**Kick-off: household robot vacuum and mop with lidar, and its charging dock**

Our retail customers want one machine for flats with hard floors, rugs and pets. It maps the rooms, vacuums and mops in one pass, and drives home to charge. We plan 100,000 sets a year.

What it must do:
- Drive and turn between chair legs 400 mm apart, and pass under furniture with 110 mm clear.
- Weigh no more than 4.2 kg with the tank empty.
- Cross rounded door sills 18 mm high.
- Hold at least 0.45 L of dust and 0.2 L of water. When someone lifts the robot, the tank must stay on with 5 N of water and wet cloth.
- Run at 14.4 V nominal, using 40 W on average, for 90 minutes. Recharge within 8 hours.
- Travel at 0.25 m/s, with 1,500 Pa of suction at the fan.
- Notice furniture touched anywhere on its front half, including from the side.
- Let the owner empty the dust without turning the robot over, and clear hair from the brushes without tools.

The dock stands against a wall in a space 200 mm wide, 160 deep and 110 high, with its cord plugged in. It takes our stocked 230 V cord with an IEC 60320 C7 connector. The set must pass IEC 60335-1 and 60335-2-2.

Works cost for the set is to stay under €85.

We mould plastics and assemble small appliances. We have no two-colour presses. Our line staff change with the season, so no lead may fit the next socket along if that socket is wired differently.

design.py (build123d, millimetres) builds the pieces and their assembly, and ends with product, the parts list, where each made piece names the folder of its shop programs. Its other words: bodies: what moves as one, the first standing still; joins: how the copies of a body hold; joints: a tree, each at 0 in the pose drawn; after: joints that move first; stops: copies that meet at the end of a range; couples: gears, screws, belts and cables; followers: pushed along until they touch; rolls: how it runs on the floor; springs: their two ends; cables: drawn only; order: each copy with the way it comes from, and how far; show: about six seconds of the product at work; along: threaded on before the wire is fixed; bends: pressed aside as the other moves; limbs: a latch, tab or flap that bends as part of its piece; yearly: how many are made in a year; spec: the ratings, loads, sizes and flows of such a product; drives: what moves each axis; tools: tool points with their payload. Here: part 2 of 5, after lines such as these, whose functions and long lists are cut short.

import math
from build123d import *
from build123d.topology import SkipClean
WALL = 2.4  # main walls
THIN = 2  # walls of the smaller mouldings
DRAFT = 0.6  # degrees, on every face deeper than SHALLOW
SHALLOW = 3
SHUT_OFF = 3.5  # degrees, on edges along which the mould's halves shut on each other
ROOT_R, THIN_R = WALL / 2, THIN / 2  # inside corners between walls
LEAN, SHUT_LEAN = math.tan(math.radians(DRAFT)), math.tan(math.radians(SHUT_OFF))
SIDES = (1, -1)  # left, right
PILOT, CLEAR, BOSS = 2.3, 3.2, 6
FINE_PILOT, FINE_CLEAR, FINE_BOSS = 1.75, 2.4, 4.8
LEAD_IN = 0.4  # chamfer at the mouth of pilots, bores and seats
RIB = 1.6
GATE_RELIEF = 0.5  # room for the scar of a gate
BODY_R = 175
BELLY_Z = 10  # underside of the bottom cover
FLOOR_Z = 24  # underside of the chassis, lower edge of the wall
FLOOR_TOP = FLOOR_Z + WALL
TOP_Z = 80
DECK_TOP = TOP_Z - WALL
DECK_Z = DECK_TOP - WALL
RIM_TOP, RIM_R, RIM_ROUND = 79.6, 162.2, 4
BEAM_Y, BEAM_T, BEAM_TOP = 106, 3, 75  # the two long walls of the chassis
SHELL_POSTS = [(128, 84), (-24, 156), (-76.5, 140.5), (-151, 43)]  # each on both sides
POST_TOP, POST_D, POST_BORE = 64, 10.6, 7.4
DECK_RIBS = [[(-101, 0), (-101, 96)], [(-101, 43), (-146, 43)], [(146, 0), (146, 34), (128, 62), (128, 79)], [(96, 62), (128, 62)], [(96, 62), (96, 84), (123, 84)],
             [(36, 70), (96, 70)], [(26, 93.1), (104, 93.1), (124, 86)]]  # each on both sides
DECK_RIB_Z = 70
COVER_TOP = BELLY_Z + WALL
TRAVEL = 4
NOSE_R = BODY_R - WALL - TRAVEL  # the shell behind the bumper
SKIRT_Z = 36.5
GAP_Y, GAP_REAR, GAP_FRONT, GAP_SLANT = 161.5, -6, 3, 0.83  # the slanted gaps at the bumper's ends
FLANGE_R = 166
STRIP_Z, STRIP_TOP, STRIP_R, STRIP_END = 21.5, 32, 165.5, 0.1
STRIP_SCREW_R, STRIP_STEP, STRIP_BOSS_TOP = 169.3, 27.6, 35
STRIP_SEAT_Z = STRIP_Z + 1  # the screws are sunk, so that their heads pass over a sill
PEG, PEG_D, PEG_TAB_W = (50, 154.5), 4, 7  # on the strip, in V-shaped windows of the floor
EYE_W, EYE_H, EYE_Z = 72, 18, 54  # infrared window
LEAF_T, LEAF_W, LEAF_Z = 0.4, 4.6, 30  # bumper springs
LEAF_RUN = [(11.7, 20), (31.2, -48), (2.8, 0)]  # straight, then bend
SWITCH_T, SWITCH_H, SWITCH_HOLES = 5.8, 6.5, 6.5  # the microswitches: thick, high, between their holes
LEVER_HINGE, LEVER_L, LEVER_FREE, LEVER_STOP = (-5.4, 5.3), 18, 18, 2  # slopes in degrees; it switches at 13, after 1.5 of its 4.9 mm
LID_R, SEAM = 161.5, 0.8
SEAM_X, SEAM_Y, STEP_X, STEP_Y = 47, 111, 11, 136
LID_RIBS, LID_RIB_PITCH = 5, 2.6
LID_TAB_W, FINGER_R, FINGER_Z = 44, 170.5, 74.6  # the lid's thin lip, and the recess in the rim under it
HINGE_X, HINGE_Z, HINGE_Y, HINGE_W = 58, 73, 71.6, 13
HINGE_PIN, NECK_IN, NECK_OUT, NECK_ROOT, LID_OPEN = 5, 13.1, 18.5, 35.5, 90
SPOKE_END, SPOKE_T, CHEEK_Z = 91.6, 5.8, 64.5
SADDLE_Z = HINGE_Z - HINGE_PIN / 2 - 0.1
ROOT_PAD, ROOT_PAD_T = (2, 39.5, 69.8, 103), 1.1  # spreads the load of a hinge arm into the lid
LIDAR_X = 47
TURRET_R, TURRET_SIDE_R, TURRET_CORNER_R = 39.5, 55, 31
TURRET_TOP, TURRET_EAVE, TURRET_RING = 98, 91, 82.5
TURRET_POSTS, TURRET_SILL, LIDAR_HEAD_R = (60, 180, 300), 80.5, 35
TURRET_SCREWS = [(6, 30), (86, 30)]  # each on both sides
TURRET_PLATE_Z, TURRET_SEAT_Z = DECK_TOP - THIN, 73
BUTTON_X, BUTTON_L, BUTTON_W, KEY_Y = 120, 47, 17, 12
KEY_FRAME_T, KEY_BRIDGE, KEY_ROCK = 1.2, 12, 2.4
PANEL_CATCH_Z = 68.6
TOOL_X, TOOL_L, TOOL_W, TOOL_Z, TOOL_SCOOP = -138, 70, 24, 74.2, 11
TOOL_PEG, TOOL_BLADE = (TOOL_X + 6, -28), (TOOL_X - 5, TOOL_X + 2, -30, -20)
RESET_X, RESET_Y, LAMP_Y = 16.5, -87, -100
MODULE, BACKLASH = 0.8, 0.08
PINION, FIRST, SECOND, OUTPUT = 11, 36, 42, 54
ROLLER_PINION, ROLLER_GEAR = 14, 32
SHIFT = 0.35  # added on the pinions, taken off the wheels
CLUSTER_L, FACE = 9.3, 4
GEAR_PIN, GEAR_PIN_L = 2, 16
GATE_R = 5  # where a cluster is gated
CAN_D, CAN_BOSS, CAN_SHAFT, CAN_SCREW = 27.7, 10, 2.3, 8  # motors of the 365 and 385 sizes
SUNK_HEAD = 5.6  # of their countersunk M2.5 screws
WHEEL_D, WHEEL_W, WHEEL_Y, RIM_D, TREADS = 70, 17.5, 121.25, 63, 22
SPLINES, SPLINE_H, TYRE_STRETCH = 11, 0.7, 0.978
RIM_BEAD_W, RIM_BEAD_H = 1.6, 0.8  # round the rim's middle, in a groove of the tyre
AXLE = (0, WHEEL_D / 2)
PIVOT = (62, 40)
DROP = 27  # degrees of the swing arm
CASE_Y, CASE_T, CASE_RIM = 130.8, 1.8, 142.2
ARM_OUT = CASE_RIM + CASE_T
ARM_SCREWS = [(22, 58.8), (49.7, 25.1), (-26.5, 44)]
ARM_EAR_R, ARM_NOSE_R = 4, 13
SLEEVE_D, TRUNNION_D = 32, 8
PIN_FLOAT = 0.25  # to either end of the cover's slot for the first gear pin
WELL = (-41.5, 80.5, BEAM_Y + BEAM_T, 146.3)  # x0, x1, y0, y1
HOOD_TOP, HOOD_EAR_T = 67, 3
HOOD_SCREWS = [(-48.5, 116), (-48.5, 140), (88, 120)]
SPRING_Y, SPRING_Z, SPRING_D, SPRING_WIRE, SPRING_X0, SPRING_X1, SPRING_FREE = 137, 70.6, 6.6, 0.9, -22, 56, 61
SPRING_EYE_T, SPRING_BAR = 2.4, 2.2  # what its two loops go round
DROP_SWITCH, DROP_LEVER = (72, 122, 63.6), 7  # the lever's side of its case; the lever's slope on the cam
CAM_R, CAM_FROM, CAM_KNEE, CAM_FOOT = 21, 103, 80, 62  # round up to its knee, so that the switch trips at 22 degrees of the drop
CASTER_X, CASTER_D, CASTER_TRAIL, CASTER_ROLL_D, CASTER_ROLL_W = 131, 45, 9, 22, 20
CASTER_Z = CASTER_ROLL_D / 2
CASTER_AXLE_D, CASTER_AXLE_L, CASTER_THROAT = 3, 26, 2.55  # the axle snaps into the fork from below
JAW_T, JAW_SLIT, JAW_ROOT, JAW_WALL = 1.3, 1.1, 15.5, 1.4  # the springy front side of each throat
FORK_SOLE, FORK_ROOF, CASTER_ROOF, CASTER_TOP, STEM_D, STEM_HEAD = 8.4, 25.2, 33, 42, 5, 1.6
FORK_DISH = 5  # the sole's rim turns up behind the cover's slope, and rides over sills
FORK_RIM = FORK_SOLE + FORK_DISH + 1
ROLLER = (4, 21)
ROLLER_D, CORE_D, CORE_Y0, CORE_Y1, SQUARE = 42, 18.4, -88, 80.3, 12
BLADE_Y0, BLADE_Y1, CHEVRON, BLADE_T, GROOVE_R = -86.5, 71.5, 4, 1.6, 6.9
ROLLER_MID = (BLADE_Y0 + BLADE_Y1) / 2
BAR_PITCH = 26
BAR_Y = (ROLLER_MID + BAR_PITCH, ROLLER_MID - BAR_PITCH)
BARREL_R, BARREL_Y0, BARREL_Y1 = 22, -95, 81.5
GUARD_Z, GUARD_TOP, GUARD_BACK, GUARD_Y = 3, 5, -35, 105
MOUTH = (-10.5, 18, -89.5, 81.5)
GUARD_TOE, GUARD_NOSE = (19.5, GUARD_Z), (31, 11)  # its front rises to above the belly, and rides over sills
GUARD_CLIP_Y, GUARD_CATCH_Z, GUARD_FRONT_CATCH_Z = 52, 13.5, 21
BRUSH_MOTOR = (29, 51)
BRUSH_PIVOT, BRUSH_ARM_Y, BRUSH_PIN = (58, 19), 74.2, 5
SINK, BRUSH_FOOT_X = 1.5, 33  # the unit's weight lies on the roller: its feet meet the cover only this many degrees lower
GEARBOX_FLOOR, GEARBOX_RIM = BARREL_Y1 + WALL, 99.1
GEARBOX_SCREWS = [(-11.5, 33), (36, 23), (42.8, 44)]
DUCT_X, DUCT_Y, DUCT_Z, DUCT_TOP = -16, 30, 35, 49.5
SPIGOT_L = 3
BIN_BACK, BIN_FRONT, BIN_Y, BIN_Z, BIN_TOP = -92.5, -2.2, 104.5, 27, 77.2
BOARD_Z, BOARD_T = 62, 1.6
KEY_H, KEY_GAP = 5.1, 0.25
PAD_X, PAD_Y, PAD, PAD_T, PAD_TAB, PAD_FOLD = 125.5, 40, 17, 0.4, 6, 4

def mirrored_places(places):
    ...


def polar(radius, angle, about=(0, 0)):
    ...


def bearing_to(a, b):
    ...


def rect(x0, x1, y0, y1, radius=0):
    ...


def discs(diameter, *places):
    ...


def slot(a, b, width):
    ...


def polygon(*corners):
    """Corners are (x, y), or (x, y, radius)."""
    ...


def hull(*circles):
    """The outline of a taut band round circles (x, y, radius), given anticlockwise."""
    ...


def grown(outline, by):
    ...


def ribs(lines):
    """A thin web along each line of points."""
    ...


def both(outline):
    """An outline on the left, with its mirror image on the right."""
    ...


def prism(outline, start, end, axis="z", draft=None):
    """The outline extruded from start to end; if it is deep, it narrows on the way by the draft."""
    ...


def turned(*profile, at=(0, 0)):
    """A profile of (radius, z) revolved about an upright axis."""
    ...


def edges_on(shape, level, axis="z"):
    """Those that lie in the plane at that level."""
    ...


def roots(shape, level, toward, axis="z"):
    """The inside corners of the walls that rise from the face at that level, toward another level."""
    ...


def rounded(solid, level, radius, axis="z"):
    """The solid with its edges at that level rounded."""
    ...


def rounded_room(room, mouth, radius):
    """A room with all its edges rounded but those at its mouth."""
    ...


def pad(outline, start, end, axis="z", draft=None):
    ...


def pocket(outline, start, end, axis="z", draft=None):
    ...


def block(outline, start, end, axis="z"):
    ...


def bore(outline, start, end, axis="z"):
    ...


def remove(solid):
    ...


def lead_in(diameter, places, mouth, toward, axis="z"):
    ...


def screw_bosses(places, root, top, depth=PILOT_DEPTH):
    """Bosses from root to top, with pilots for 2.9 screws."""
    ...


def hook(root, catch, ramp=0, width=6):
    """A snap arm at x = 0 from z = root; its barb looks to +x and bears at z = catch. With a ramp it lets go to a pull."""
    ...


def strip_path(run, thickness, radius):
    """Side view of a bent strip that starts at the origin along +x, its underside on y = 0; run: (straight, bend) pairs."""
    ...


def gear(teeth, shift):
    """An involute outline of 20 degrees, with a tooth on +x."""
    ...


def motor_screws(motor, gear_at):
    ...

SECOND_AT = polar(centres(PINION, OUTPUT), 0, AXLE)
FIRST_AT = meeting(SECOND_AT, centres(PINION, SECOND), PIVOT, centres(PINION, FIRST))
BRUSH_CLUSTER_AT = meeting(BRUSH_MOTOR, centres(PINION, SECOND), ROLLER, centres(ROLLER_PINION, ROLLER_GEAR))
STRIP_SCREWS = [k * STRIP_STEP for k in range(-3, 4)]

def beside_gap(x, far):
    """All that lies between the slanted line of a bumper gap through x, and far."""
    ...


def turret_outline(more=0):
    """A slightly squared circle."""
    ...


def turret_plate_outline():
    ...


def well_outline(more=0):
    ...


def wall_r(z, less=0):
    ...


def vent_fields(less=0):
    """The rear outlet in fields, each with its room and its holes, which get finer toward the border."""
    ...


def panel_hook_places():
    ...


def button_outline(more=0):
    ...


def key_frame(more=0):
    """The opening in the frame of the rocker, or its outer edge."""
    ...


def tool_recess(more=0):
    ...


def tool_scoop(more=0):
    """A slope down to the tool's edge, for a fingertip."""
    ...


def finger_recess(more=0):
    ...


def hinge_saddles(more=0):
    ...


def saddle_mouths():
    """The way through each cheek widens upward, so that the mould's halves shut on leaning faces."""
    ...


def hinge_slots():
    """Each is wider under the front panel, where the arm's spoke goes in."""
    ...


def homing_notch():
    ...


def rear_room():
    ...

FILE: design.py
def plain_shell():
    """The upper shell before its vent holes."""
    rear = turned((0, FLOOR_Z), (BODY_R, FLOOR_Z), (wall_r(RIM_TOP), RIM_TOP - 0.5, RIM_ROUND), (FLANGE_R + 1, RIM_TOP), (RIM_R + 0.8, RIM_TOP), (RIM_R, RIM_TOP - 0.8), (RIM_R, DECK_TOP), (0, DECK_TOP))
    with BuildPart() as shell:
        add(rear & prism(beside_gap(GAP_REAR, -200), FLOOR_Z, TOP_Z))
        pocket(discs(2 * NOSE_R + 0.8), FLOOR_Z - 1, SKIRT_Z)
        add(turned((0, SKIRT_Z), (wall_r(SKIRT_Z, WALL + TRAVEL), SKIRT_Z), (wall_r(DECK_TOP, WALL + TRAVEL), DECK_TOP, 2.2), (0, DECK_TOP)))
        remove(rounded(prism(discs(2 * wall_r(FLOOR_Z, 2 * WALL + TRAVEL)), FLOOR_Z, DECK_Z), DECK_Z, ROOT_R))
        remove(rear_room() & prism(beside_gap(GAP_REAR - 3.2, -200), FLOOR_Z - 1, TOP_Z))
        remove(homing_notch())  # the homing receiver looks out here
        screw_bosses(mirrored_places(SHELL_POSTS), DECK_Z, POST_TOP, 11.4)
        pad(both(ribs(DECK_RIBS)), DECK_Z, DECK_RIB_Z)
        # recesses for the cleaning tool, the finger and the buttons
        pad(tool_recess(THIN), DECK_Z, TOOL_Z - THIN)
        add(tool_scoop(THIN))
        pad(finger_recess(1) & discs(2 * (BODY_R - WALL + 0.4)), RIM_TOP - WALL, FINGER_Z - THIN)
        pocket(tool_recess(), DECK_TOP, TOOL_Z)
        remove(tool_scoop())
        pad(discs(2.7, TOOL_PEG), TOOL_Z, TOOL_Z + SHALLOW)
        pocket(finger_recess() & discs(2 * FINGER_R), TOP_Z, FINGER_Z, draft=30)
        pocket(key_frame(2.7) + (key_frame(2.7 + GATE_RELIEF) & rect(BUTTON_X, 200, -3, 3)), DECK_TOP, DECK_TOP - KEY_FRAME_T)
        bore(key_frame(), DECK_Z, DECK_TOP)
        # cheeks that carry the lid's stop to the saddles of its pivots, ribs over the drop switches, catches of the front panel
        pad(both(rect(HINGE_X - 15, HINGE_X + 26, SPOKE_END + 0.3, SPOKE_END + 0.3 + WALL)), DECK_Z, CHEEK_Z)
        pad(hinge_saddles(THIN), DECK_Z, HINGE_Z - HINGE_PIN / 2 - WALL)
        pocket(hinge_saddles() + both(rect(HINGE_X - HINGE_PIN / 2 - 0.2, HINGE_X + HINGE_PIN / 2 + 0.2, SPOKE_END - 1, SPOKE_END + 1)), DECK_TOP, SADDLE_Z)
        remove(saddle_mouths())
        pad(both(ribs([[(DROP_SWITCH[0] - 2.54, DROP_SWITCH[1] + way * 3) for way in SIDES]])), DECK_Z, DROP_SWITCH[2] + SWITCH_H + 0.1)
        with Locations(*panel_hook_places()):
            add(prism(rect(0, 1.8, -3.2, 3.2), DECK_Z, PANEL_CATCH_Z))
            remove(prism(rect(-2.8, 0, -3.4, 3.4), DECK_Z, DECK_TOP))
        # openings for bin, turret, hinge arms, reset key and lamp
        bore(rect(BIN_BACK - THIN, BIN_FRONT + 0.6, -BIN_Y - 0.8, BIN_Y + 0.8, 2) + grown(turret_plate_outline(), 0.3) + rect(-3, 1, -46.2, 46.2), DECK_Z, DECK_TOP)
        bore(hinge_slots(), DECK_Z, DECK_TOP)
        pocket(both(grown(rect(*ROOT_PAD, 4), 0.4)), DECK_TOP, DECK_TOP - ROOT_PAD_T - 0.1)
        bore(discs(2, (RESET_X, RESET_Y), (RESET_X, LAMP_Y)), DECK_Z, DECK_TOP)
    return shell.part


def make_upper_shell():
    plain, fields = plain_shell(), vent_fields()
    panes = [(plain & room) - holes for room, holes in fields]
    with BuildPart() as shell:
        add(plain)
        for room, _ in fields:
            remove(room)
        with SkipClean():  # each field keeps its own faces
            add(panes, clean=False)
    return shell.part


def seam_side(shift):
    """What lies ahead of the stepped seam, grown by shift."""
    half = [(STEP_X, 180), (STEP_X, STEP_Y, 3), (SEAM_X, SEAM_Y, 5)]
    return grown(polygon(*half, *[(c[0], -c[1], *c[2:]) for c in half[::-1]], (200, -180), (200, 180)), shift)


def top_plate():
    """The disc from which lid and front panel are cut, with the turret's bevelled opening."""
    plate = turned((0, DECK_TOP), (LID_R, DECK_TOP), (LID_R, TOP_Z, 1), (0, TOP_Z))
    return plate - prism(turret_outline(6), DECK_TOP, TOP_Z) - prism(turret_outline(8.2), TOP_Z, TOP_Z - 1.5, draft=58)


def neck_outline():
    """Side view of a hinge arm's bow, with the gusset at its root."""
    hinge, root = (HINGE_X, HINGE_Z), DECK_TOP + 0.5
    bow = (discs(2 * NECK_OUT - 0.2, hinge) - discs(2 * NECK_IN, hinge)) & rect(0, HINGE_X, 0, root)
    return bow + polygon((NECK_ROOT, root), (NECK_ROOT, DECK_TOP), (HINGE_X - NECK_OUT + 1, HINGE_Z - 1), (HINGE_X - NECK_IN - 3, root))


def spoke_outline():
    """The spoke is wider than the bow, and stops under the deck when the lid stands upright, just past its balance."""
    hinge, back = (HINGE_X, HINGE_Z), HINGE_X - (DECK_Z - HINGE_Z) - LEAN * (HINGE_W + 0.3)
    return (rect(back, back + SPOKE_T, 0, HINGE_Z) & discs(2 * NECK_OUT, hinge)) + discs(SPOKE_T, hinge)


def swing_relief():
    """The lid's lower edge is bevelled where it rises past the front panel."""
    edge = SEAM_X - SEAM / 2
    return prism(polygon((edge - 1.1, DECK_TOP), (edge + 0.1, DECK_TOP), (edge + 0.1, DECK_TOP + 1.7)), -SEAM_Y - 2, SEAM_Y + 2, "y", 0)


def make_lid():
    slant, hinge, middle = bearing_to((SEAM_X, SEAM_Y), (STEP_X, STEP_Y)), (HINGE_X, HINGE_Z), (NECK_IN + NECK_OUT) / 2
    with BuildPart() as lid:
        add(top_plate() - prism(seam_side(SEAM / 2), DECK_Z, TOP_Z + 1, draft=0))
        pocket(rect(-170, -153, -LID_TAB_W / 2, LID_TAB_W / 2, 4), DECK_TOP, TOP_Z - 1.4)
        for k in range(1, LID_RIBS + 1):
            start = (SEAM_X - 3, SEAM_Y + 2.1 - k * LID_RIB_PITCH / abs(math.cos(math.radians(slant))))
            pocket(both(slot(start, polar(37, slant, start), 1.3)), TOP_Z, TOP_Z - 0.4)
        pad(both(rect(*ROOT_PAD, 4)), DECK_TOP, DECK_TOP - ROOT_PAD_T, draft=30)
        for side in SIDES:
            pad(neck_outline(), side * HINGE_Y, side * (HINGE_Y + HINGE_W), "y")
            pad(spoke_outline(), side * HINGE_Y, side * SPOKE_END, "y")
            pad(discs(HINGE_PIN, hinge), side * SPOKE_END, side * (SPOKE_END + 4.8), "y")
            pocket(Sketch([slot(*[polar(middle, angle + turn, hinge) for turn in (-6, 6)], 2).face() for angle in (180, 203, 226)]), side * (HINGE_Y + HINGE_W), side * (HINGE_Y + HINGE_W - THIN), "y")
            pocket(slot((HINGE_X + 0.55, HINGE_Z - 5.5), (HINGE_X + 0.55, HINGE_Z - NECK_IN + 1), 2), side * SPOKE_END, side * (HINGE_Y + WALL), "y")
        remove(swing_relief())
    return lid.part


def make_front_panel():
    with BuildPart() as panel:
        add(top_plate() & prism(seam_side(-SEAM / 2), DECK_Z, TOP_Z + 1, draft=0))
        bore(button_outline(0.15), DECK_TOP, TOP_Z)
        pad(hinge_saddles(-0.4), DECK_TOP, HINGE_Z + HINGE_PIN / 2 + 0.1)
        with Locations(*panel_hook_places()):
            add(hook(DECK_TOP, PANEL_CATCH_Z))
    return panel.part


def make_button_panel():
    """A rocker on two bridges that twist; a plunger under each end works a switch."""
    under, reach = DECK_TOP - KEY_FRAME_T, BUTTON_W / 2 + KEY_BRIDGE + 1
    with BuildPart() as panel:
        pad(button_outline(), under, TOP_Z + 0.2)
        fillet(panel.edges().group_by(Axis.Z)[-1], 0.5)
        pad(key_frame(2.5) - key_frame() + rect(BUTTON_X - reach, BUTTON_X + reach, -1, 1), under, DECK_TOP - 0.02)
        pocket(button_outline(-1.3), under, TOP_Z - 1.4)
        pad(discs(3, *mirrored_places([(BUTTON_X, KEY_Y)])), TOP_Z - 1.4, BOARD_Z + BOARD_T + KEY_H + KEY_GAP)
    return panel.part


def ring_opening():
    return prism(turret_outline(0.6), TURRET_PLATE_Z, TURRET_RING)


def turret_room():
    return ring_opening() + prism(turret_outline(), TURRET_RING, TURRET_TOP, draft=0)


def turret_post_places():
    """The squared circle is fuller at the two front posts."""
    return [Location((*polar(1.3 * (angle != 180), angle, (LIDAR_X, 0)), 0), (0, 0, angle)) for angle in TURRET_POSTS]


def make_turret_ring():
    """Closes the gap round the lidar's head."""
    with BuildPart() as ring:
        add(ring_opening() & prism(rect(-10, 100, -50, 50), TURRET_SILL - 1.6, TURRET_SILL))
        bore(discs(2 * LIDAR_HEAD_R + 1.6, (LIDAR_X, 0)), TURRET_PLATE_Z, TURRET_SILL)
        for place in turret_post_places():
            remove(place * prism(rect(TURRET_R - 1.8, 50, -2.5, 2.5), TURRET_PLATE_Z, TURRET_SILL, draft=0))
    return ring.part


def make_turret_cap():
    screws = mirrored_places(TURRET_SCREWS)
    with BuildPart() as cap:
        pad(turret_outline(), TURRET_EAVE, TURRET_TOP, draft=2)
        fillet(cap.edges().group_by(Axis.Z)[-1], 2.5)
        remove(rounded(prism(turret_outline(-THIN), TURRET_EAVE, TURRET_TOP - THIN, draft=2), TURRET_TOP - THIN, THIN_R))
        pad(turret_plate_outline(), TURRET_PLATE_Z, DECK_TOP)
        pad(turret_outline(4.6), DECK_TOP, TURRET_RING, draft=26)
        fillet(roots(cap.part, DECK_TOP, TURRET_RING), THIN_R)
        remove(ring_opening())
        # three posts lean in from the ring to the cap
        post = polygon((TURRET_R - 1, TURRET_PLATE_Z), (TURRET_R + 2.6, TURRET_PLATE_Z), (TURRET_R + 2.4, TURRET_RING - 1), (TURRET_R + 0.5, TURRET_RING + 2), (TURRET_R, TURRET_EAVE),
                       (TURRET_R - 1.2, TURRET_TOP - 1.5), (TURRET_R - 3, TURRET_TOP - 1.5))
        width = rect(30, 50, -2.3, 2.3)  # drafted downward inside the ring, upward outside it
        arch = rect(-4.6, 4.6, TURRET_EAVE - 2.5, TURRET_EAVE) - discs(5, (-4.6, TURRET_EAVE - 2.5), (4.6, TURRET_EAVE - 2.5))
        eave = prism(turret_outline(-0.1) - turret_outline(0.1 - THIN), TURRET_EAVE - 2.5, TURRET_EAVE)
        for place in turret_post_places():
            add(place * (prism(post, -3, 3, "y", 0) & prism(width, TURRET_TOP, TURRET_PLATE_Z)) & turret_room())
            add(place * (prism(post, -3, 3, "y", 0) & prism(width, TURRET_PLATE_Z, TURRET_TOP)) - turret_room())
            add(place * prism(arch, 30, 50, "x", 0) & eave)
        pad(discs(9.4, *screws), TURRET_PLATE_Z, TURRET_SEAT_Z - 1.6)
        pocket(discs(6.2, *screws), DECK_TOP + 1, TURRET_SEAT_Z)
        bore(discs(CLEAR, *screws), TURRET_SEAT_Z - 1.6, TURRET_SEAT_Z)
    return cap.part

def eye_outline(more=0):
    return rect(-EYE_W / 2 - more, EYE_W / 2 + more, EYE_Z - EYE_H / 2 - more, EYE_Z + EYE_H / 2 + more, 6 + more)


def wall_cone(less):
    return prism(discs(2 * wall_r(FLOOR_Z, less)), FLOOR_Z, TOP_Z)


def strip_notch():
    return prism(rect(STRIP_END - 0.2, 200, -200, 200), FLOOR_Z, STRIP_TOP, draft=SHUT_OFF)


def make_bumper():
    under = DECK_TOP + 0.25
    section = turned((BODY_R - WALL, FLOOR_Z), (BODY_R, FLOOR_Z), (wall_r(RIM_TOP), RIM_TOP - 0.5, RIM_ROUND), (FLANGE_R + 1, RIM_TOP), (FLANGE_R, RIM_TOP), (FLANGE_R, under + 0.3),
                     (wall_r(RIM_TOP, WALL), under - 0.5, 1.6))
    with BuildPart() as bumper:
        add(section & prism(beside_gap(GAP_FRONT, 200), FLOOR_Z, TOP_Z))
        remove(strip_notch())
        for angle in STRIP_SCREWS:
            at = (STRIP_SCREW_R, 0)
            boss = prism(discs(FINE_BOSS, at), STRIP_BOSS_TOP, FLOOR_Z - 0.3) + prism(rect(STRIP_SCREW_R + 1.2, BODY_R - 1.6, -1.4, 1.4), STRIP_BOSS_TOP, STRIP_TOP)
            add(Rot(0, 0, angle) * (boss - prism(discs(FINE_PILOT, at), FLOOR_Z - 0.3, STRIP_BOSS_TOP - 1.4, draft=0)))
        bore(eye_outline(-2.5), 160, 180, "x")
        remove(prism(eye_outline(), 160, 180, "x", 0) - wall_cone(WALL / 2))
    return bumper.part


def make_bumper_window():
    with BuildPart() as window:
        add((wall_cone(0) - wall_cone(WALL / 2 - 0.02)) & prism(eye_outline(-0.1), 160, 180, "x", 0))
    return window.part


def make_bumper_strip():
    flange_top = FLOOR_Z - 0.3
    section = turned((STRIP_R, STRIP_Z), (BODY_R - 1.6, STRIP_Z), (BODY_R, FLOOR_Z), (wall_r(STRIP_TOP), STRIP_TOP), (BODY_R - WALL + 0.1, STRIP_TOP), (BODY_R - WALL, flange_top), (STRIP_R, flange_top))
    ahead, screws = rect(STRIP_END, 200, -200, 200), [polar(STRIP_SCREW_R, angle) for angle in STRIP_SCREWS]
    with BuildPart() as strip:
        add(section & (prism(ahead, FLOOR_Z, STRIP_Z) + prism(ahead, FLOOR_Z, TOP_Z, draft=SHUT_OFF)))
        pad(both(slot(PEG, polar(STRIP_R + 2, bearing_to((0, 0), PEG)), PEG_TAB_W)), STRIP_Z, flange_top)
        pad(discs(PEG_D, *mirrored_places([PEG])), flange_top, FLOOR_TOP)
        pocket(discs(FINE_BOSS, *screws), STRIP_Z, STRIP_SEAT_Z)
        bore(discs(FINE_CLEAR, *screws), STRIP_SEAT_Z, flange_top)
    return strip.part


def make_bumper_spring():
    with BuildPart() as spring:
        block(strip_path(LEAF_RUN, LEAF_T, 4 * LEAF_T), -LEAF_W / 2, LEAF_W / 2)
    return spring.part


def charging_pad(tab):
    land = PAD - 4 * PAD_T
    with BuildPart() as plate:
        block(rect(-land / 2, land / 2, -PAD / 2, PAD / 2, 1.5), 0, PAD_T)
        for turn in (0, 180):
            with Locations(Location((*polar(land / 2 - 1, turn), 0), (0, 0, turn))):
                add(prism(strip_path([(1, 90), *tab], PAD_T, PAD_T), -PAD_TAB / 2, PAD_TAB / 2, "y", 0))
    return plate.part


PAD_RISE = COVER_TOP - BELLY_Z - 2 * PAD_T


def make_charging_pad():
    """Its two tabs pass through the pedestal's sole and are folded over inside."""
    return charging_pad([(PAD_RISE, 90), (PAD_FOLD, 0)])


def make_cleaning_tool():
    """A comb at one side, a hook that guards the blade at one end, bristles at the other."""
    x0, x1, y0, y1 = TOOL_X - 11, TOOL_X + 11, -33, 19
    with BuildPart() as tool:
        pad(rect(x0, x1, y0, y1, 3), TOOL_Z, TOOL_Z + SHALLOW)
        pocket(rect(x0 + 5, x1 - 2, -18, y1 - 3, 2), TOOL_Z, TOOL_Z + 1.2)
        bore(polygon((x0 - 1, -31), (x0 + 11, -25), (x0 + 11, -23), (x0 - 1, -23)), TOOL_Z, TOOL_Z + SHALLOW)
        bore(Sketch([rect(x0 - 1, x0 + 3, y, y + 1.6).face() for y in range(-16, 15, 4)]), TOOL_Z, TOOL_Z + SHALLOW)
        pocket(grown(rect(*TOOL_BLADE), 0.15), TOOL_Z + SHALLOW, TOOL_Z + SHALLOW - 0.6)
        bore(discs(3, TOOL_PEG), TOOL_Z, TOOL_Z + SHALLOW)
    return tool.part


# ======================================================================= wheel modules and caster
def gear_case(more=0):
    """Side view of the swing arm's gear room."""
    return hull((*AXLE, 22.9 + more), (*SECOND_AT, 18.2 + more), (*PIVOT, ARM_NOSE_R - CASE_T + more), (*FIRST_AT, 15.8 + more))


def arm_outline():
    ear = ARM_SCREWS[2]
    return gear_case(CASE_T) + slot(ear, polar(8, bearing_to(ear, AXLE), ear), 2 * ARM_EAR_R)


def horn_relief():
    """Leaves the top of the horn a blade, which the spring's loop goes round."""
    return prism(rect(SPRING_X1 - 8, SPRING_X1 + 14, SPRING_Z - 3.5, SPRING_Z + 8), CASE_Y, SPRING_Y - SPRING_EYE_T / 2, "y", SHUT_OFF)


def drop_cam():
    """It holds the switch's lever up until the wheel has nearly dropped."""
    root = SLEEVE_D / 2 + 0.4
    with BuildSketch() as cam:
        with BuildLine():
            CenterArc(PIVOT, CAM_R, CAM_KNEE, CAM_FROM - CAM_KNEE)
            Polyline(polar(CAM_R, CAM_KNEE, PIVOT), polar(root, CAM_FOOT, PIVOT), polar(root - 2, CAM_KNEE, PIVOT), polar(root - 1, CAM_FROM, PIVOT), polar(CAM_R, CAM_FROM, PIVOT))
        make_face()
    return cam.sketch


def gate_groove(at, wall, toward):
    """A ring in a gearbox's wall, in which the gate scar of a cluster gear runs free."""
    bore(discs(2 * GATE_R + 2.8, at) - discs(2 * GATE_R - 2.8, at), wall, wall + math.copysign(GATE_RELIEF, toward - wall), "y")


def motor_seat(motor, gear_at, face, floor):
    """The holes for a motor's boss and its two screws, whose heads lie flush beside the pinion."""
    screws = motor_screws(motor, gear_at)
    bore(discs(CAN_BOSS + 0.1, motor) + discs(2.8, *screws), face, floor, "y")
    pocket(discs(SUNK_HEAD, *screws), floor, floor - (SUNK_HEAD - 2.6) / 2, "y", 45)


def make_left_arm():
    """The gearbox that swings about its motor."""
    floor, pins, seat_y = CASE_Y + CASE_T, (FIRST_AT, SECOND_AT), CASE_Y - 5
    eye, horn_y = (SPRING_X1 + 3, SPRING_Z), SPRING_Y + SPRING_EYE_T / 2
    with BuildPart() as arm:
        pad(arm_outline(), CASE_Y, CASE_RIM, "y")
        pad(discs(20.4, AXLE), CASE_Y, seat_y - 1.5, "y")  # nose for the 688 bearing
        fillet(roots(arm.part, CASE_Y, seat_y, "y"), CASE_T / 2)
        pad(discs(SLEEVE_D + 2.4, PIVOT), CASE_Y, floor, "y")
        # horn for the spring, lug that ends the drop
        pad(polygon((49, 59), (64, 51), (eye[0] + 3, SPRING_Z + 3, 2), (SPRING_X1, SPRING_Z + 3), (SPRING_X1, SPRING_Z - 4)), CASE_Y, horn_y, "y")
        pocket(polygon((55.5, 61), (61.5, 57), (60.3, 65.4), (58, 65.4)), horn_y, floor, "y")
        remove(horn_relief())
        bore(discs(2.1, eye), CASE_Y, horn_y, "y")
        with Locations(Location((PIVOT[0], 0, PIVOT[1]), (0, DROP, 0))):
            add(prism(rect(12, 17.9, -3, 0), CASE_Y, 136.5, "y"))
        remove(rounded(prism(gear_case(), CASE_RIM, floor, "y"), floor, CASE_T / 2, "y"))
        bore(discs(SUNK_HEAD, *motor_screws(PIVOT, FIRST_AT)), floor, floor + CASE_T / 2, "y")
        pad(discs(FINE_BOSS, *ARM_SCREWS[:2]), floor, CASE_RIM, "y")
        pocket(discs(FINE_PILOT + 0.05, *ARM_SCREWS), CASE_RIM, floor, "y")
        # motor sleeve, which is the inner pivot and carries the cam of the drop switch
        pad(discs(SLEEVE_D + 2.4, PIVOT), CASE_Y, WELL[2] + 0.2, "y")
        pad(discs(SLEEVE_D, PIVOT), WELL[2] + 0.2, BEAM_Y - 0.5, "y")
        pad(drop_cam(), CASE_Y, DROP_SWITCH[1] - 2.5, "y")
        pocket(slot(*[polar(CAM_R - 2.7, angle, PIVOT) for angle in (CAM_KNEE + 3, CAM_FROM - 8)], 2), DROP_SWITCH[1] - 2.5, CASE_Y - 1, "y")
        remove(rounded(prism(discs(CAN_D + 0.8, PIVOT), BEAM_Y - 0.5, CASE_Y, "y"), CASE_Y, CASE_T / 2, "y"))
        motor_seat(PIVOT, FIRST_AT, CASE_Y, floor)
        # bosses of the gear pins, seat of the bearing
        pad(discs(5, *pins), CASE_Y, ARM_OUT - GEAR_PIN_L - 1.4, "y")
        bore(discs(GEAR_PIN - 0.03, *pins), ARM_OUT - GEAR_PIN_L, floor, "y")
        pocket(discs(16.02, AXLE), CASE_Y, seat_y, "y")
        pocket(discs(18.6, AXLE), floor, CASE_Y - LEAD_IN, "y", 31)
        bore(discs(13.4, AXLE), seat_y - 1.5, seat_y, "y")
        lead_in(GEAR_PIN, pins, floor, CASE_Y, "y")
        gate_groove(FIRST_AT, floor, CASE_Y)
    return arm.part


def make_left_arm_cover():
    """The second gear pin locates it, and the first clocks it in a slot."""
    pin_slot = slot(*[polar(way * PIN_FLOAT, bearing_to(SECOND_AT, FIRST_AT), FIRST_AT) for way in SIDES], GEAR_PIN + 0.05)
    with BuildPart() as cover:
        pad(arm_outline(), CASE_RIM, ARM_OUT, "y")
        pad(discs(TRUNNION_D + 3, PIVOT), ARM_OUT, WELL[3] - 0.3, "y")
        pad(discs(TRUNNION_D, PIVOT), WELL[3] - 0.3, WELL[3] + WALL, "y")
        pad(discs(5, FIRST_AT, SECOND_AT), ARM_OUT, ARM_OUT + 1.2, "y")  # they shut the gear pins in
        pocket(discs(4.6, PIVOT), CASE_RIM, WELL[3] + 0.8, "y")
        bore(discs(6.2, AXLE) + discs(GEAR_PIN + 0.05, SECOND_AT) + pin_slot + discs(FINE_CLEAR, *ARM_SCREWS), CASE_RIM, ARM_OUT, "y")
        gate_groove(SECOND_AT, CASE_RIM, ARM_OUT)
    return cover.part


def hood_profile(less):
    """Side view of the hood: flat, and falling away behind the wheel."""
    return polygon((-60, 20), (100, 20), (100, HOOD_TOP - less), (-33 + less / 2, HOOD_TOP - less), (-60, HOOD_TOP - 27 - 1.5 * less))


def switch_pocket(more=0):
    x, y, _ = DROP_SWITCH
    return rect(x - 6.4 - more, x + 6.4 + more, y - SWITCH_T / 2 - more, y + SWITCH_T / 2 + more)


def hood_walls():
    return prism(well_outline(WALL) - rect(-60, 100, 100, WELL[2] + 0.2), PIVOT[1], 80)


def hood_rooms(roof):
    """Over the arm and over the wheel, under a roof of this thickness."""
    arch = prism(discs(WHEEL_D + 4 + 2 * (THIN - roof), AXLE), 90, 160, "y", 0)
    inner_wall = rect(-60, PIVOT[0] - SLEEVE_D / 2 - 2, 90, WELL[2] + roof)
    return [prism(well_outline() + rect(WELL[0], WELL[1], 100, WELL[2] + 1.2) - inner_wall, PIVOT[1], 80) & prism(hood_profile(roof), 90, 160, "y", 0),
            arch & prism(rect(-30, 30, WELL[2] + roof + 0.4, CASE_Y + 0.3), HOOD_TOP - THIN - 1, 80)]


def lever_way():
    """The drop switch goes in from above with its long lever."""
    x, y, z = DROP_SWITCH
    return prism(rect(x - LEVER_HINGE[0] - LEVER_L - 0.6, x + 6.45, y - 2, y + 2), HOOD_TOP + 1, z - 1.2)


def under_bar():
    """The spring's rear loop passes under the anchor's cross bar."""
    return prism(rect(SPRING_X0 - SPRING_BAR - 0.35, SPRING_X0 + 5, SPRING_Y - 1.6, SPRING_Y + 1.6), HOOD_TOP - THIN - 0.1, SPRING_Z - SPRING_BAR / 2, draft=SHUT_OFF)


def make_left_hood():
    """Closes the wheel well and both pivots, and anchors the spring."""
    arch_r, z, inner = WHEEL_D / 2 + 2, PIVOT[1], WELL[2] + 0.2
    ear = ARM_SCREWS[2]
    tongue = SLEEVE_D / 2 - 0.3
    with BuildPart() as hood:
        add(hood_walls() & prism(hood_profile(0), 100, 160, "y", 0))
        add(prism(discs(2 * (arch_r + THIN), AXLE), 100, 160, "y", 0) & prism(rect(-30, 30, inner + 0.4, CASE_Y + 2.2), HOOD_TOP - THIN, 80))
        for room in hood_rooms(THIN):
            remove(room.solid().fillet(THIN_R, room.edges() - room.faces().sort_by(Axis.Z)[0].edges()))
        # the tongue over the motor sleeve, the saddle over the trunnion
        pad(rect(PIVOT[0] - tongue, PIVOT[0] + tongue, BEAM_Y + 0.3, WELL[2]), HOOD_TOP - THIN, z + 7)
        pad(rect(PIVOT[0] - tongue, PIVOT[0] + tongue, BEAM_Y + 0.3, inner + 1), HOOD_TOP - THIN, HOOD_TOP)
        pad(rect(31, WELL[1] + 1.6, inner + 0.5, inner + 2.9) + rect(WELL[1] - 0.8, WELL[1] + 1.6, inner + 0.5, 130), HOOD_TOP, HOOD_TOP + 2.6)
        bore(discs(SLEEVE_D + 0.3, PIVOT), BEAM_Y - 1, inner, "y")
        bore(discs(TRUNNION_D + 0.3, PIVOT), 140, 152, "y")
        # stops for the arm, up and down
        pad(rect(ear[0] - 1.5, ear[0] + 1.5, CASE_Y + 2.5, WELL[3] + 0.5), HOOD_TOP - THIN + 0.2, ear[1] + ARM_EAR_R)
        pad(rect(PIVOT[0] + 14.2, WELL[1] + 0.5, 133.2, 136), HOOD_TOP - THIN + 0.2, z)
        # spring slot and anchor, pocket and ledges of the drop switch, screw ears
        bore(rect(SPRING_X0 + 4, 66, SPRING_Y - 4, SPRING_Y + 4) + rect(32, 66, CASE_Y - 0.6, SPRING_Y), HOOD_TOP - THIN, HOOD_TOP)
        pad(rect(SPRING_X0 - 8, SPRING_X0, SPRING_Y - 3.6, SPRING_Y + 3.6), HOOD_TOP, SPRING_Z + SPRING_BAR / 2)
        pocket(rect(SPRING_X0 - 9, SPRING_X0 - SPRING_BAR, SPRING_Y - 1.6, SPRING_Y + 1.6), SPRING_Z + SPRING_BAR / 2, HOOD_TOP)
        remove(under_bar())
        pad(switch_pocket(1.6), HOOD_TOP, HOOD_TOP + 1)
        pad(switch_pocket(1.6) - rect(DROP_SWITCH[0] - 5.5, DROP_SWITCH[0] + 5.5, 100, 140), HOOD_TOP - THIN, DROP_SWITCH[2] - 1.2)
        pocket(switch_pocket(0.15), HOOD_TOP + 1, DROP_SWITCH[2])
        remove(lever_way())
        for x, y in HOOD_SCREWS:
            wall = WELL[0] - 1 if x < 0 else WELL[1] + 1
            pad(discs(8, (x, y)) + rect(x, wall, y - 4, y + 4), z, z + HOOD_EAR_T)
        bore(discs(CLEAR, *HOOD_SCREWS), z, z + HOOD_EAR_T)
    return hood.part


def right_hand(left):
    with BuildPart() as right:
        add(left.mirror(Plane.XZ))
    return right.part


def make_right_arm():
    return right_hand(make_left_arm())


def make_right_arm_cover():
    return right_hand(make_left_arm_cover())


def make_right_hood():
    return right_hand(make_left_hood())


def make_motor_pinion():
    with BuildPart() as pinion:
        block(gear(PINION, SHIFT), 0, FACE + 0.6)
        bore(discs(CAN_SHAFT - 0.05), 0, FACE + 0.6)
        lead_in(CAN_SHAFT - 0.05, [(0, 0)], 0, FACE)
    return pinion.part


def cluster(large, small):
    """A dished wheel with its pinion above it."""
    with BuildPart() as part:
        block(gear(large, -SHIFT), 0.35, 0.35 + FACE)
        pocket(discs(MODULE * large - 7), 0.35, 2.35)
        pad(discs(6.4), 2.35, 0)
        pad(slot((0, 0), (GATE_R, 0), THIN), 2.35, 0.35)  # leads the melt from the gate into the hub
        block(gear(small, SHIFT), 0.35 + FACE, CLUSTER_L)
        bore(discs(GEAR_PIN + 0.1), 0, CLUSTER_L)
        for mouth in (0, CLUSTER_L):
            lead_in(GEAR_PIN + 0.1, [(0, 0)], mouth, FACE)
        if small > PINION:
            pocket(discs(7.4) - discs(4.6), CLUSTER_L, CLUSTER_L - SHALLOW)
    return part.part


def make_first_cluster():
    return cluster(FIRST, PINION)


def make_second_cluster():
    return cluster(SECOND, PINION)


def make_brush_cluster():
    return cluster(SECOND, ROLLER_PINION)


HUB_WEB, HUB_END = 117.2, 123.8  # along y: the wheel's flats


def flats(more=0):
    return discs(7.8 + more) & rect(-5, 5, -(6 + more) / 2, (6 + more) / 2)


def make_output_gear():
    """With the wheel's shaft; z = 0 lies against the inner ring of the bearing."""
    teeth_z = CASE_T + 0.5
    with BuildPart() as part:
        block(gear(OUTPUT, -SHIFT), teeth_z, teeth_z + FACE)
        pocket(discs(MODULE * OUTPUT - 7), teeth_z + FACE, teeth_z + THIN)
        pad(discs(10), teeth_z, 0)
        pad(discs(8.09), 0, HUB_END - CASE_Y)
        pad(flats(), HUB_END - CASE_Y, HUB_WEB - CASE_Y)
        pad(discs(8.4), teeth_z + THIN, CASE_RIM - CASE_Y - 0.15)
        pad(discs(6), CASE_RIM - CASE_Y - 0.15, ARM_OUT - CASE_Y + 0.5)
        pocket(discs(3.4), ARM_OUT - CASE_Y + 0.5, -2)
        pocket(discs(PILOT + 0.05), HUB_WEB - CASE_Y, -3.6)
    return part.part


def rim_d(z):
    return RIM_D - 2 * LEAN * abs(z)


def make_wheel():
    """z = 0 is its middle; it is open toward the arm, whose nose it overlaps against hair."""
    half, web = WHEEL_W / 2 - 0.3, HUB_WEB - WHEEL_Y
    with BuildPart() as wheel:
        add(turned((0, web - THIN), (5, web - THIN), (8, -half), (rim_d(-half) / 2, -half), (RIM_D / 2, 0), (rim_d(half) / 2, half),
                   (rim_d(half) / 2 - 1.7, half), (rim_d(-half) / 2 - 1.9, THIN - half), (8.8, THIN - half), (5.8, web), (0, web)))
        pad(discs(11.6), web, HUB_END - WHEEL_Y)
        pad(discs(26) - discs(22.6), THIN - half, half - 2)
        fillet(roots(wheel.part, THIN - half, half), THIN_R)
        with PolarLocations(0, 6):
            add(prism(rect(12.4, RIM_D / 2 - 1.2, -0.7, 0.7), THIN - half, 2))
        for way in SIDES:  # splines key the tyre, and a bead keeps it from walking off sideways
            with PolarLocations(0, SPLINES):
                add(prism(rect(RIM_D / 2 - 1, RIM_D / 2 + SPLINE_H, -1.5, 1.5), 0, way * half))
            pad(discs(RIM_D + 2 * RIM_BEAD_H) - discs(RIM_D - 1), 0, way * RIM_BEAD_W / 2, draft=2)
        pocket(flats(0.2), HUB_END - WHEEL_Y, web)
        bore(discs(CLEAR), web - THIN, web)
    return wheel.part


def make_tyre():
    """Two staggered rows of blocks; it is stretched on the rim."""
    half, base_r, tread = WHEEL_W / 2, WHEEL_D / 2 - 1.6, 0.62 * 180 / TREADS
    with BuildPart() as tyre:
        for way in SIDES:
            with BuildSketch() as row:
                with BuildLine():
                    for k in range(TREADS):
                        middle = (k + 0.25 * way) * 360 / TREADS
                        foot, after = polar(base_r, middle + tread + 0.8), middle + 360 / TREADS - tread - 0.8
                        Line(polar(base_r, middle - tread - 0.8), polar(WHEEL_D / 2, middle - tread))
                        ThreePointArc(*[polar(WHEEL_D / 2, middle + turn) for turn in (-tread, 0, tread)])
                        Line(polar(WHEEL_D / 2, middle + tread), foot)
                        ThreePointArc(foot, polar(base_r, middle + 180 / TREADS), polar(base_r, after))
                make_face()
            pad(row.sketch, 0, way * half)
        pocket(discs(TYRE_STRETCH * RIM_D), half, -half)
        with PolarLocations(0, SPLINES):
            remove(prism(rect(RIM_D / 2 - 2, TYRE_STRETCH * RIM_D / 2 + SPLINE_H, -1.5, 1.5), half, -half))
        bore(discs(TYRE_STRETCH * RIM_D + 2 * RIM_BEAD_H), -RIM_BEAD_W / 2, RIM_BEAD_W / 2)
    return tyre.part


def coil(outer, wire, length):
    with BuildPart() as spring:
        block(discs(outer) - discs(outer - 2 * wire), 0, length)
    return spring.part


def make_wheel_spring():
    return coil(SPRING_D, SPRING_WIRE, SPRING_X1 - SPRING_X0)


def fork_room(more=0):
    return rect(-40, CASTER_ROLL_D / 2 - CASTER_TRAIL + 1 + more, -CASTER_ROLL_W / 2 - 0.5 - more, CASTER_ROLL_W / 2 + 0.5 + more)


def fork_hollow():
    return rounded_room(prism(fork_room(), FORK_SOLE, FORK_ROOF), FORK_SOLE, THIN_R) + prism(discs(9), FORK_SOLE, FORK_ROOF)


def fork_envelope():
    """The sole's dish, and a cone above it that ends the cheeks."""
    r = CASTER_D / 2
    return turned((0, FORK_SOLE), (r - FORK_DISH, FORK_SOLE), (r, FORK_SOLE + FORK_DISH), (r, FORK_RIM), (r - SHUT_LEAN * (CASTER_ROOF - FORK_RIM), CASTER_ROOF), (0, CASTER_ROOF))


def fork_dish():
    """The room inside the sole's rim."""
    floor, foot_r = FORK_SOLE + THIN, CASTER_D / 2 - FORK_DISH - THIN * math.tan(math.radians(45 / 2))
    return turned((0, floor), (foot_r, floor), (foot_r + FORK_RIM - floor, FORK_RIM), (0, FORK_RIM))


def jaw_outline(more=0):
    """Of the jaws at both ends of the axle."""
    back, end = CASTER_THROAT / 2 - CASTER_TRAIL, CASTER_AXLE_L / 2 + 0.2
    return rect(back - more, back + JAW_T + more, -end - more, end + more)


def jaw_slits():
    """They free each jaw on three sides; the seat behind it stays rigid, and takes the load."""
    return prism(jaw_outline(JAW_SLIT) - jaw_outline(), FORK_SOLE, JAW_ROOT)


def axle_slots():
    """Open below, so that the roller can be prised out and cleaned."""
    x, r = -CASTER_TRAIL, CASTER_THROAT / 2
    throat = polygon((x - r, CASTER_Z), (x - r, FORK_SOLE + 1), (x - r - 0.6, FORK_SOLE), (x + r + 0.6, FORK_SOLE), (x + r, FORK_SOLE + 1), (x + r, CASTER_Z))
    return prism(throat + discs(CASTER_AXLE_D + 0.04, (x, CASTER_Z)), -CASTER_AXLE_L / 2 - 0.2, CASTER_AXLE_L / 2 + 0.2, "y", 0)


def make_caster_fork():
    sole, roof, slits = FORK_SOLE, FORK_ROOF, jaw_outline(JAW_SLIT).bounding_box().max
    with BuildPart() as fork:
        pad(discs(3 * CASTER_D), sole, sole + THIN)
        pad(fork_room(WALL) + discs(13), sole + THIN, roof + THIN)
        pad(rect(-CASTER_TRAIL - CASTER_AXLE_D / 2 - JAW_WALL, slits.X + JAW_WALL, -slits.Y - JAW_WALL, slits.Y + JAW_WALL, 1), sole + THIN, JAW_ROOT + JAW_WALL)
        pad(discs(STEM_D + 4.6), roof + THIN, CASTER_ROOF)
        for level in (sole + THIN, roof + THIN):
            fillet(roots(fork.part, level, CASTER_ROOF), THIN_R)
        add(prism(discs(CASTER_D + 2), sole + THIN, FORK_RIM, draft=0) - fork_dish())
        add(fork_envelope(), mode=Mode.INTERSECT)
        remove(fork_hollow())
        bore(discs(STEM_D - 0.05), roof, CASTER_ROOF)
        lead_in(STEM_D - 0.05, [(0, 0)], roof, CASTER_ROOF)
        remove(axle_slots())
        remove(jaw_slits())
    return fork.part


def make_caster_roller():
    r, half = CASTER_ROLL_D / 2, CASTER_ROLL_W / 2
    with BuildPart() as roller:
        add(turned((1.55, 0), (1.7, -half), (r - 1.6, -half, 1), (r - 0.1, -3, 12), (r, 0), (r - 0.1, 3, 12), (r - 1.6, half, 1), (1.7, half)))
        for way in SIDES:
            pocket(discs(2 * r - 6.6) - discs(7), way * half, way)
    return roller.part


STEM_GROOVE = (CASTER_TOP + 0.15, CASTER_TOP + 0.9)  # for an E-clip DIN 6799 4


def stem_profile():
    r, foot, top = STEM_D / 2, FORK_ROOF - STEM_HEAD, CASTER_TOP + 2.6
    return [(0, foot), (3.7, foot), (4, foot + 0.3), (4, FORK_ROOF), (r, FORK_ROOF), (r, top - 0.4), (r - 0.4, top), (0, top)]


def make_caster_stem():
    with BuildPart() as stem:
        add(turned(*stem_profile()))
        bore(discs(STEM_D + 1) - discs(4), *STEM_GROOVE)
    return stem.part


# ======================================================================= brushes
def gearbox_outline(more=0):
    return hull((*ROLLER, 13.9 + more), (*BRUSH_CLUSTER_AT, 18 + more), (*BRUSH_MOTOR, 11.4 + more), (*BRUSH_CLUSTER_AT, 18 + more))


def gearbox_ears():
    return Sketch([slot(at, polar(3, bearing_to(at, BRUSH_CLUSTER_AT), at), FINE_BOSS + 0.4).face() for at in GEARBOX_SCREWS])


def barrel(more):
    """The roller's room, or the outside round it: half round above, drafted below."""
    x, z = ROLLER
    r = BARREL_R + more
    section = (discs(2 * r, ROLLER) & rect(-40, 40, z, 60)) + polygon((x - r, z), (x - r - 0.2, GUARD_TOP), (x + r + 0.2, GUARD_TOP), (x + r, z))
    return prism(section, -120, 120, "y", 0) & prism(rect(-40, 40, BARREL_Y0 - more, BARREL_Y1 + more - 0.1), GUARD_TOP, 60)


def duct_mouth(more=0):
    return rect(-DUCT_Y + 3.5 - more, DUCT_Y - 3.5 + more, DUCT_Z + 1.5 - more, DUCT_TOP - 3.5 + more, 2 + more)


def roller_room():
    room = barrel(0).solid()
    ends = room.faces().sort_by(Axis.Y)
    return room.fillet(THIN_R, ends[0].edges() + ends[-1].edges() - edges_on(room, GUARD_TOP))


def cap_channel(more=0):
    return rect(ROLLER[0] - 7.2 - more, ROLLER[0] + 7.2 + more, BARREL_Y0 - 7.8 - more, BARREL_Y0 + 1)


def duct_room():
    return rounded_room(prism(rect(DUCT_X + THIN, ROLLER[0] - THIN, THIN - DUCT_Y, DUCT_Y - THIN), DUCT_TOP - 21, DUCT_TOP - THIN), DUCT_TOP - 21, THIN_R)


def behind_gearbox():
    """The gearbox's back leans by the draft, away from the motor's seat."""
    return prism(rect(-60, 80, 0, BARREL_Y1 - 0.8), 0, 70, draft=-DRAFT)


def ramp_z(x, above=0):
    """The underside of the guard's ramp, or a face above it."""
    slope = math.radians(bearing_to(GUARD_TOE, GUARD_NOSE))
    return GUARD_Z + (x - GUARD_TOE[0]) * math.tan(slope) + above / math.cos(slope)


def under_ramp(above=0):
    """All that lies under the ramp, or under a face above it."""
    x0, x1 = GUARD_TOE[0] - 8, GUARD_NOSE[0] + 0.6
    low, high = ramp_z(x0, above), ramp_z(x1, above)
    return prism(polygon((x0, low), (x1 + SHUT_LEAN * (high - low), low), (x1, high)), -120, 120, "y", 0)


def make_brush_housing():
    """Floats on two pivots ahead of it."""
    x, z = ROLLER
    front, back, arm_t = x + BARREL_R + THIN, x - BARREL_R - THIN, 3.6
    with BuildPart() as housing:
        add(barrel(THIN))
        pad(rect(DUCT_X, x, -DUCT_Y, DUCT_Y), DUCT_TOP - 19, DUCT_TOP)
        pad(cap_channel(THIN), GUARD_TOP, z + 9.2)
        fillet(housing.edges(Select.NEW) - edges_on(housing.part, GUARD_TOP), THIN_R)
        # rear flange and the ledges that the guard's clips catch
        pad(rect(GUARD_BACK + 3, back + 1, BARREL_Y0 - THIN + 0.2, BARREL_Y1), GUARD_TOP, GUARD_TOP + THIN)
        fillet(housing.edges(Select.NEW).sort_by(SortBy.LENGTH)[-1], THIN_R)
        pad(both(rect(GUARD_BACK + 3, GUARD_BACK + 5, GUARD_CLIP_Y - 7, GUARD_CLIP_Y + 7)), GUARD_TOP, GUARD_CATCH_Z)
        pad(both(rect(front - 1, front + 1.1, GUARD_CLIP_Y - 7, GUARD_CLIP_Y + 7)), GUARD_TOP, GUARD_FRONT_CATCH_Z)
        # pivot arms, each with a foot that rests on the bottom cover when the robot is lifted
        arms = both(rect(front - 1, BRUSH_PIVOT[0] + 3, BRUSH_ARM_Y, BRUSH_ARM_Y + arm_t))
        block(arms, BRUSH_PIVOT[1] - SHALLOW, BRUSH_PIVOT[1] + 2.5)
        fillet(housing.edges(Select.NEW), THIN_R)
        foot_z = COVER_TOP + (BRUSH_PIVOT[0] - BRUSH_FOOT_X) * math.tan(math.radians(SINK))
        pad(both(rect(BRUSH_FOOT_X, BRUSH_FOOT_X + 7, BRUSH_ARM_Y + 0.1, BRUSH_ARM_Y + arm_t - 0.1)), BRUSH_PIVOT[1] - SHALLOW, foot_z)
        for side in SIDES:
            block(discs(BRUSH_PIN - 0.1, BRUSH_PIVOT), side * (BRUSH_ARM_Y + 1), side * (BRUSH_ARM_Y + 8), "y")
        # gearbox with the seat of the 6802 bearing
        add(prism(gearbox_outline(CASE_T) + gearbox_ears(), BARREL_Y1 - 1, GEARBOX_RIM, "y") - behind_gearbox() - prism(discs(CAN_D + 0.5, BRUSH_MOTOR), 0, BARREL_Y1, "y", 0))
        remove(rounded(prism(gearbox_outline(), GEARBOX_RIM, GEARBOX_FLOOR, "y"), GEARBOX_FLOOR, CASE_T / 2, "y"))
        bore(discs(SUNK_HEAD, *motor_screws(BRUSH_MOTOR, BRUSH_CLUSTER_AT)), GEARBOX_FLOOR, GEARBOX_FLOOR + CASE_T / 2, "y")
        pocket(discs(FINE_PILOT + 0.1, *GEARBOX_SCREWS), GEARBOX_RIM, GEARBOX_FLOOR + 1, "y")
        pad(discs(28.6, ROLLER), GEARBOX_FLOOR, GEARBOX_FLOOR + 5, "y")
        bore(discs(23.92, ROLLER), GEARBOX_FLOOR, GEARBOX_FLOOR + 5, "y")
        lead_in(24, [ROLLER], GEARBOX_FLOOR + 5, 0, "y")
        pad(discs(5.6, BRUSH_CLUSTER_AT), GEARBOX_FLOOR, GEARBOX_RIM - CLUSTER_L - 0.3, "y")
        bore(discs(GEAR_PIN - 0.03, BRUSH_CLUSTER_AT), GEARBOX_RIM + CASE_T - GEAR_PIN_L, GEARBOX_RIM, "y")
        bore(discs(21, ROLLER), BARREL_Y1 - 1, GEARBOX_FLOOR, "y")
        motor_seat(BRUSH_MOTOR, BRUSH_CLUSTER_AT, BARREL_Y1 - 1, GEARBOX_FLOOR)
        # the rooms of roller, end cap and duct, and the spigot for the bellows
        remove(roller_room())
        remove(under_ramp(THIN))
        pocket(cap_channel(), GUARD_TOP, z + 7.1)
        remove(duct_room())
        pad(duct_mouth(1.4), DUCT_X + 0.5, DUCT_X + 0.5 - SHALLOW, "x")
        bore(duct_mouth(), DUCT_X - SPIGOT_L, DUCT_X + THIN + 0.5, "x")
    return housing.part


def make_gearbox_cover():
    with BuildPart() as cover:
        pad(gearbox_outline(CASE_T) + gearbox_ears(), GEARBOX_RIM, GEARBOX_RIM + CASE_T, "y")
        pad(discs(5, BRUSH_CLUSTER_AT), GEARBOX_RIM + CASE_T, GEARBOX_RIM + CASE_T + 1.2, "y")
        bore(discs(GEAR_PIN + 0.05, BRUSH_CLUSTER_AT) + discs(FINE_CLEAR, *GEARBOX_SCREWS), GEARBOX_RIM, GEARBOX_RIM + CASE_T, "y")
        gate_groove(BRUSH_CLUSTER_AT, GEARBOX_RIM, GEARBOX_RIM + CASE_T)
    return cover.part


def square(side):
    return rect(-side / 2, side / 2, -side / 2, side / 2, 2.5)

def make_roller_gear():
    """z = 0 lies against the inner ring of its bearing; a square drives the roller."""
    shoulder = CORE_Y1 + 0.3 - GEARBOX_FLOOR - 5
    with BuildPart() as part:
        block(gear(ROLLER_GEAR, -SHIFT), 0.8, 0.8 + FACE)
        pad(discs(17.4), 0.8, 0)
        pad(discs(15.09), 0, shoulder)
        pad(square(SQUARE - 0.3), shoulder, shoulder - 4.5)
        pocket(discs(19), 0.8 + FACE, 2.6)
        pocket(discs(11), 2.6, shoulder + THIN)
        pocket(discs(7.6), shoulder + THIN, shoulder - 4.5 + THIN)
    return part.part


def chevron(thickness):
    """Plan of a V along the roller."""
    line = [(-CHEVRON, BLADE_Y0), (CHEVRON, ROLLER_MID), (-CHEVRON, BLADE_Y1)]
    return polygon(*[(x + thickness / 2, y) for x, y in line], *[(x - thickness / 2, y) for x, y in line[::-1]])


def make_roller_core():
    """About the y axis, with four V grooves, a square socket and the seat of a 686 bearing."""
    middle = (CORE_Y0 + CORE_Y1) / 2
    with BuildPart() as core:
        block(discs(CORE_D), CORE_Y0, CORE_Y1, "y")
        block(discs(CORE_D + 2), CORE_Y1 - 8, CORE_Y1, "y")
        for quarter in range(4):
            remove(Rot(0, 90 * quarter, 0) * prism(chevron(BLADE_T), GROOVE_R, CORE_D, draft=0))
        pocket(square(SQUARE), CORE_Y1, CORE_Y1 - 6, "y")
        pocket(discs(11.7), CORE_Y1 - 6, middle + 1, "y")
        bore(discs(12.92), CORE_Y0, CORE_Y0 + 5, "y")
        lead_in(13, [(0, 0)], CORE_Y0, 0, "y")
        pocket(discs(11.7), CORE_Y0 + 5, middle - 1, "y")
    return core.part


def over_the_bars():
    return Sketch([rect(-30, 30, y - 1.8, y + 1.8).face() for y in BAR_Y])


def make_roller_blade():
    with BuildPart() as blade:
        add(prism(chevron(BLADE_T - 0.04), GROOVE_R, ROLLER_D) & prism(discs(ROLLER_D), -100, 100, "y", 0))
        pocket(over_the_bars(), ROLLER_D / 2, 14.4)
    return blade.part


def make_roller_cap():
    """About the y axis: a block for the housing's channel, a disc against hair, a pin for the bearing."""
    with BuildPart() as cap:
        pad(discs(CORE_D + 2), CORE_Y0 - 2.2, CORE_Y0 - 0.5, "y")
        pad(rect(-7, 7, -7, 7, 1), CORE_Y0 - 2.2, BARREL_Y0 - 3, "y")
        pad(discs(8), CORE_Y0 - 0.5, CORE_Y0, "y")
        block(discs(6.06), CORE_Y0, CORE_Y0 + 4, "y")
        pocket(rect(-5, 5, -5, 5, 1), BARREL_Y0 - 3, CORE_Y0 - 2.4, "y")
        pocket(discs(2.8), CORE_Y0 - 2.4, CORE_Y0 + 2.4, "y")
    return cap.part


def guard_hooks():
    """Place, root, catch and ramp of each; the rear hooks let go to a pull at the rear edge."""
    front = ROLLER[0] + BARREL_R + THIN + 1
    kinds = (GUARD_BACK + 3, 0, GUARD_TOP, GUARD_CATCH_Z, 0.6), (front, 180, ramp_z(front, THIN) - 0.2, GUARD_FRONT_CATCH_Z, 0)
    return [(Location((x, side * GUARD_CLIP_Y, 0), (0, 0, turn)), *rest) for x, turn, *rest in kinds for side in SIDES]


def guard_windows():
    """Under each barb; they widen downward."""
    ahead = prism(rect(-0.12, 5, -5, 5), GUARD_Z - 1, ROLLER_D, draft=0)
    return [place * (prism(rect(-1, 1.4, -2.95, 2.95), catch, GUARD_Z - 1, draft=-SHUT_OFF) & ahead) for place, _, catch, _ in guard_hooks()]


SCRAPER_X = MOUTH[0] - 4


def make_brush_guard():
    front, knee = GUARD_NOSE[0], GUARD_TOE[0] - THIN * math.tan(math.radians(bearing_to(GUARD_TOE, GUARD_NOSE)) / 2)
    with BuildPart() as guard:
        block(polygon((GUARD_BACK, GUARD_Z), (*GUARD_TOE, 3), GUARD_NOSE, (front, ramp_z(front, THIN)), (knee, GUARD_TOP), (GUARD_BACK, GUARD_TOP)), -GUARD_Y, GUARD_Y, "y")
        for k in range(-3, 4):  # runners on the ramp
            y = ROLLER_MID + k * BAR_PITCH
            block(polygon(GUARD_TOE, (GUARD_TOE[0] + 1.6, GUARD_Z), (front, GUARD_NOSE[1] - 1), GUARD_NOSE, (GUARD_TOE[0], GUARD_Z + 1)), y - RIB / 2, y + RIB / 2, "y")
        bore(rect(*MOUTH, 2) - Sketch([rect(-30, 30, y - 0.9, y + 0.9).face() for y in BAR_Y]), GUARD_Z, GUARD_TOP)
        bore(rect(SCRAPER_X - 0.8, SCRAPER_X + 0.8, MOUTH[2] + 2, MOUTH[3] - 4), GUARD_Z, GUARD_TOP)
        # the end cap stands on a rib, and another keeps it from sliding off
        pad(rect(ROLLER[0] - 6, ROLLER[0] + 6, BARREL_Y0 - 1.9, BARREL_Y0 - 0.3), GUARD_TOP, ROLLER[1] - 7.1)
        pad(rect(ROLLER[0] - 6, ROLLER[0] + 6, BARREL_Y0 - 5.2, BARREL_Y0 - 3.1), GUARD_TOP, ROLLER[1] + 3)
        remove(guard_windows())
        for place, root, catch, ramp in guard_hooks():
            add(place * hook(root, catch, ramp))
        pocket(both(rect(GUARD_BACK + 6, GUARD_BACK + 14, GUARD_CLIP_Y - 10, GUARD_CLIP_Y + 10, 1.5)), GUARD_Z, GUARD_Z + 0.6)  # finger holds
    return guard.part
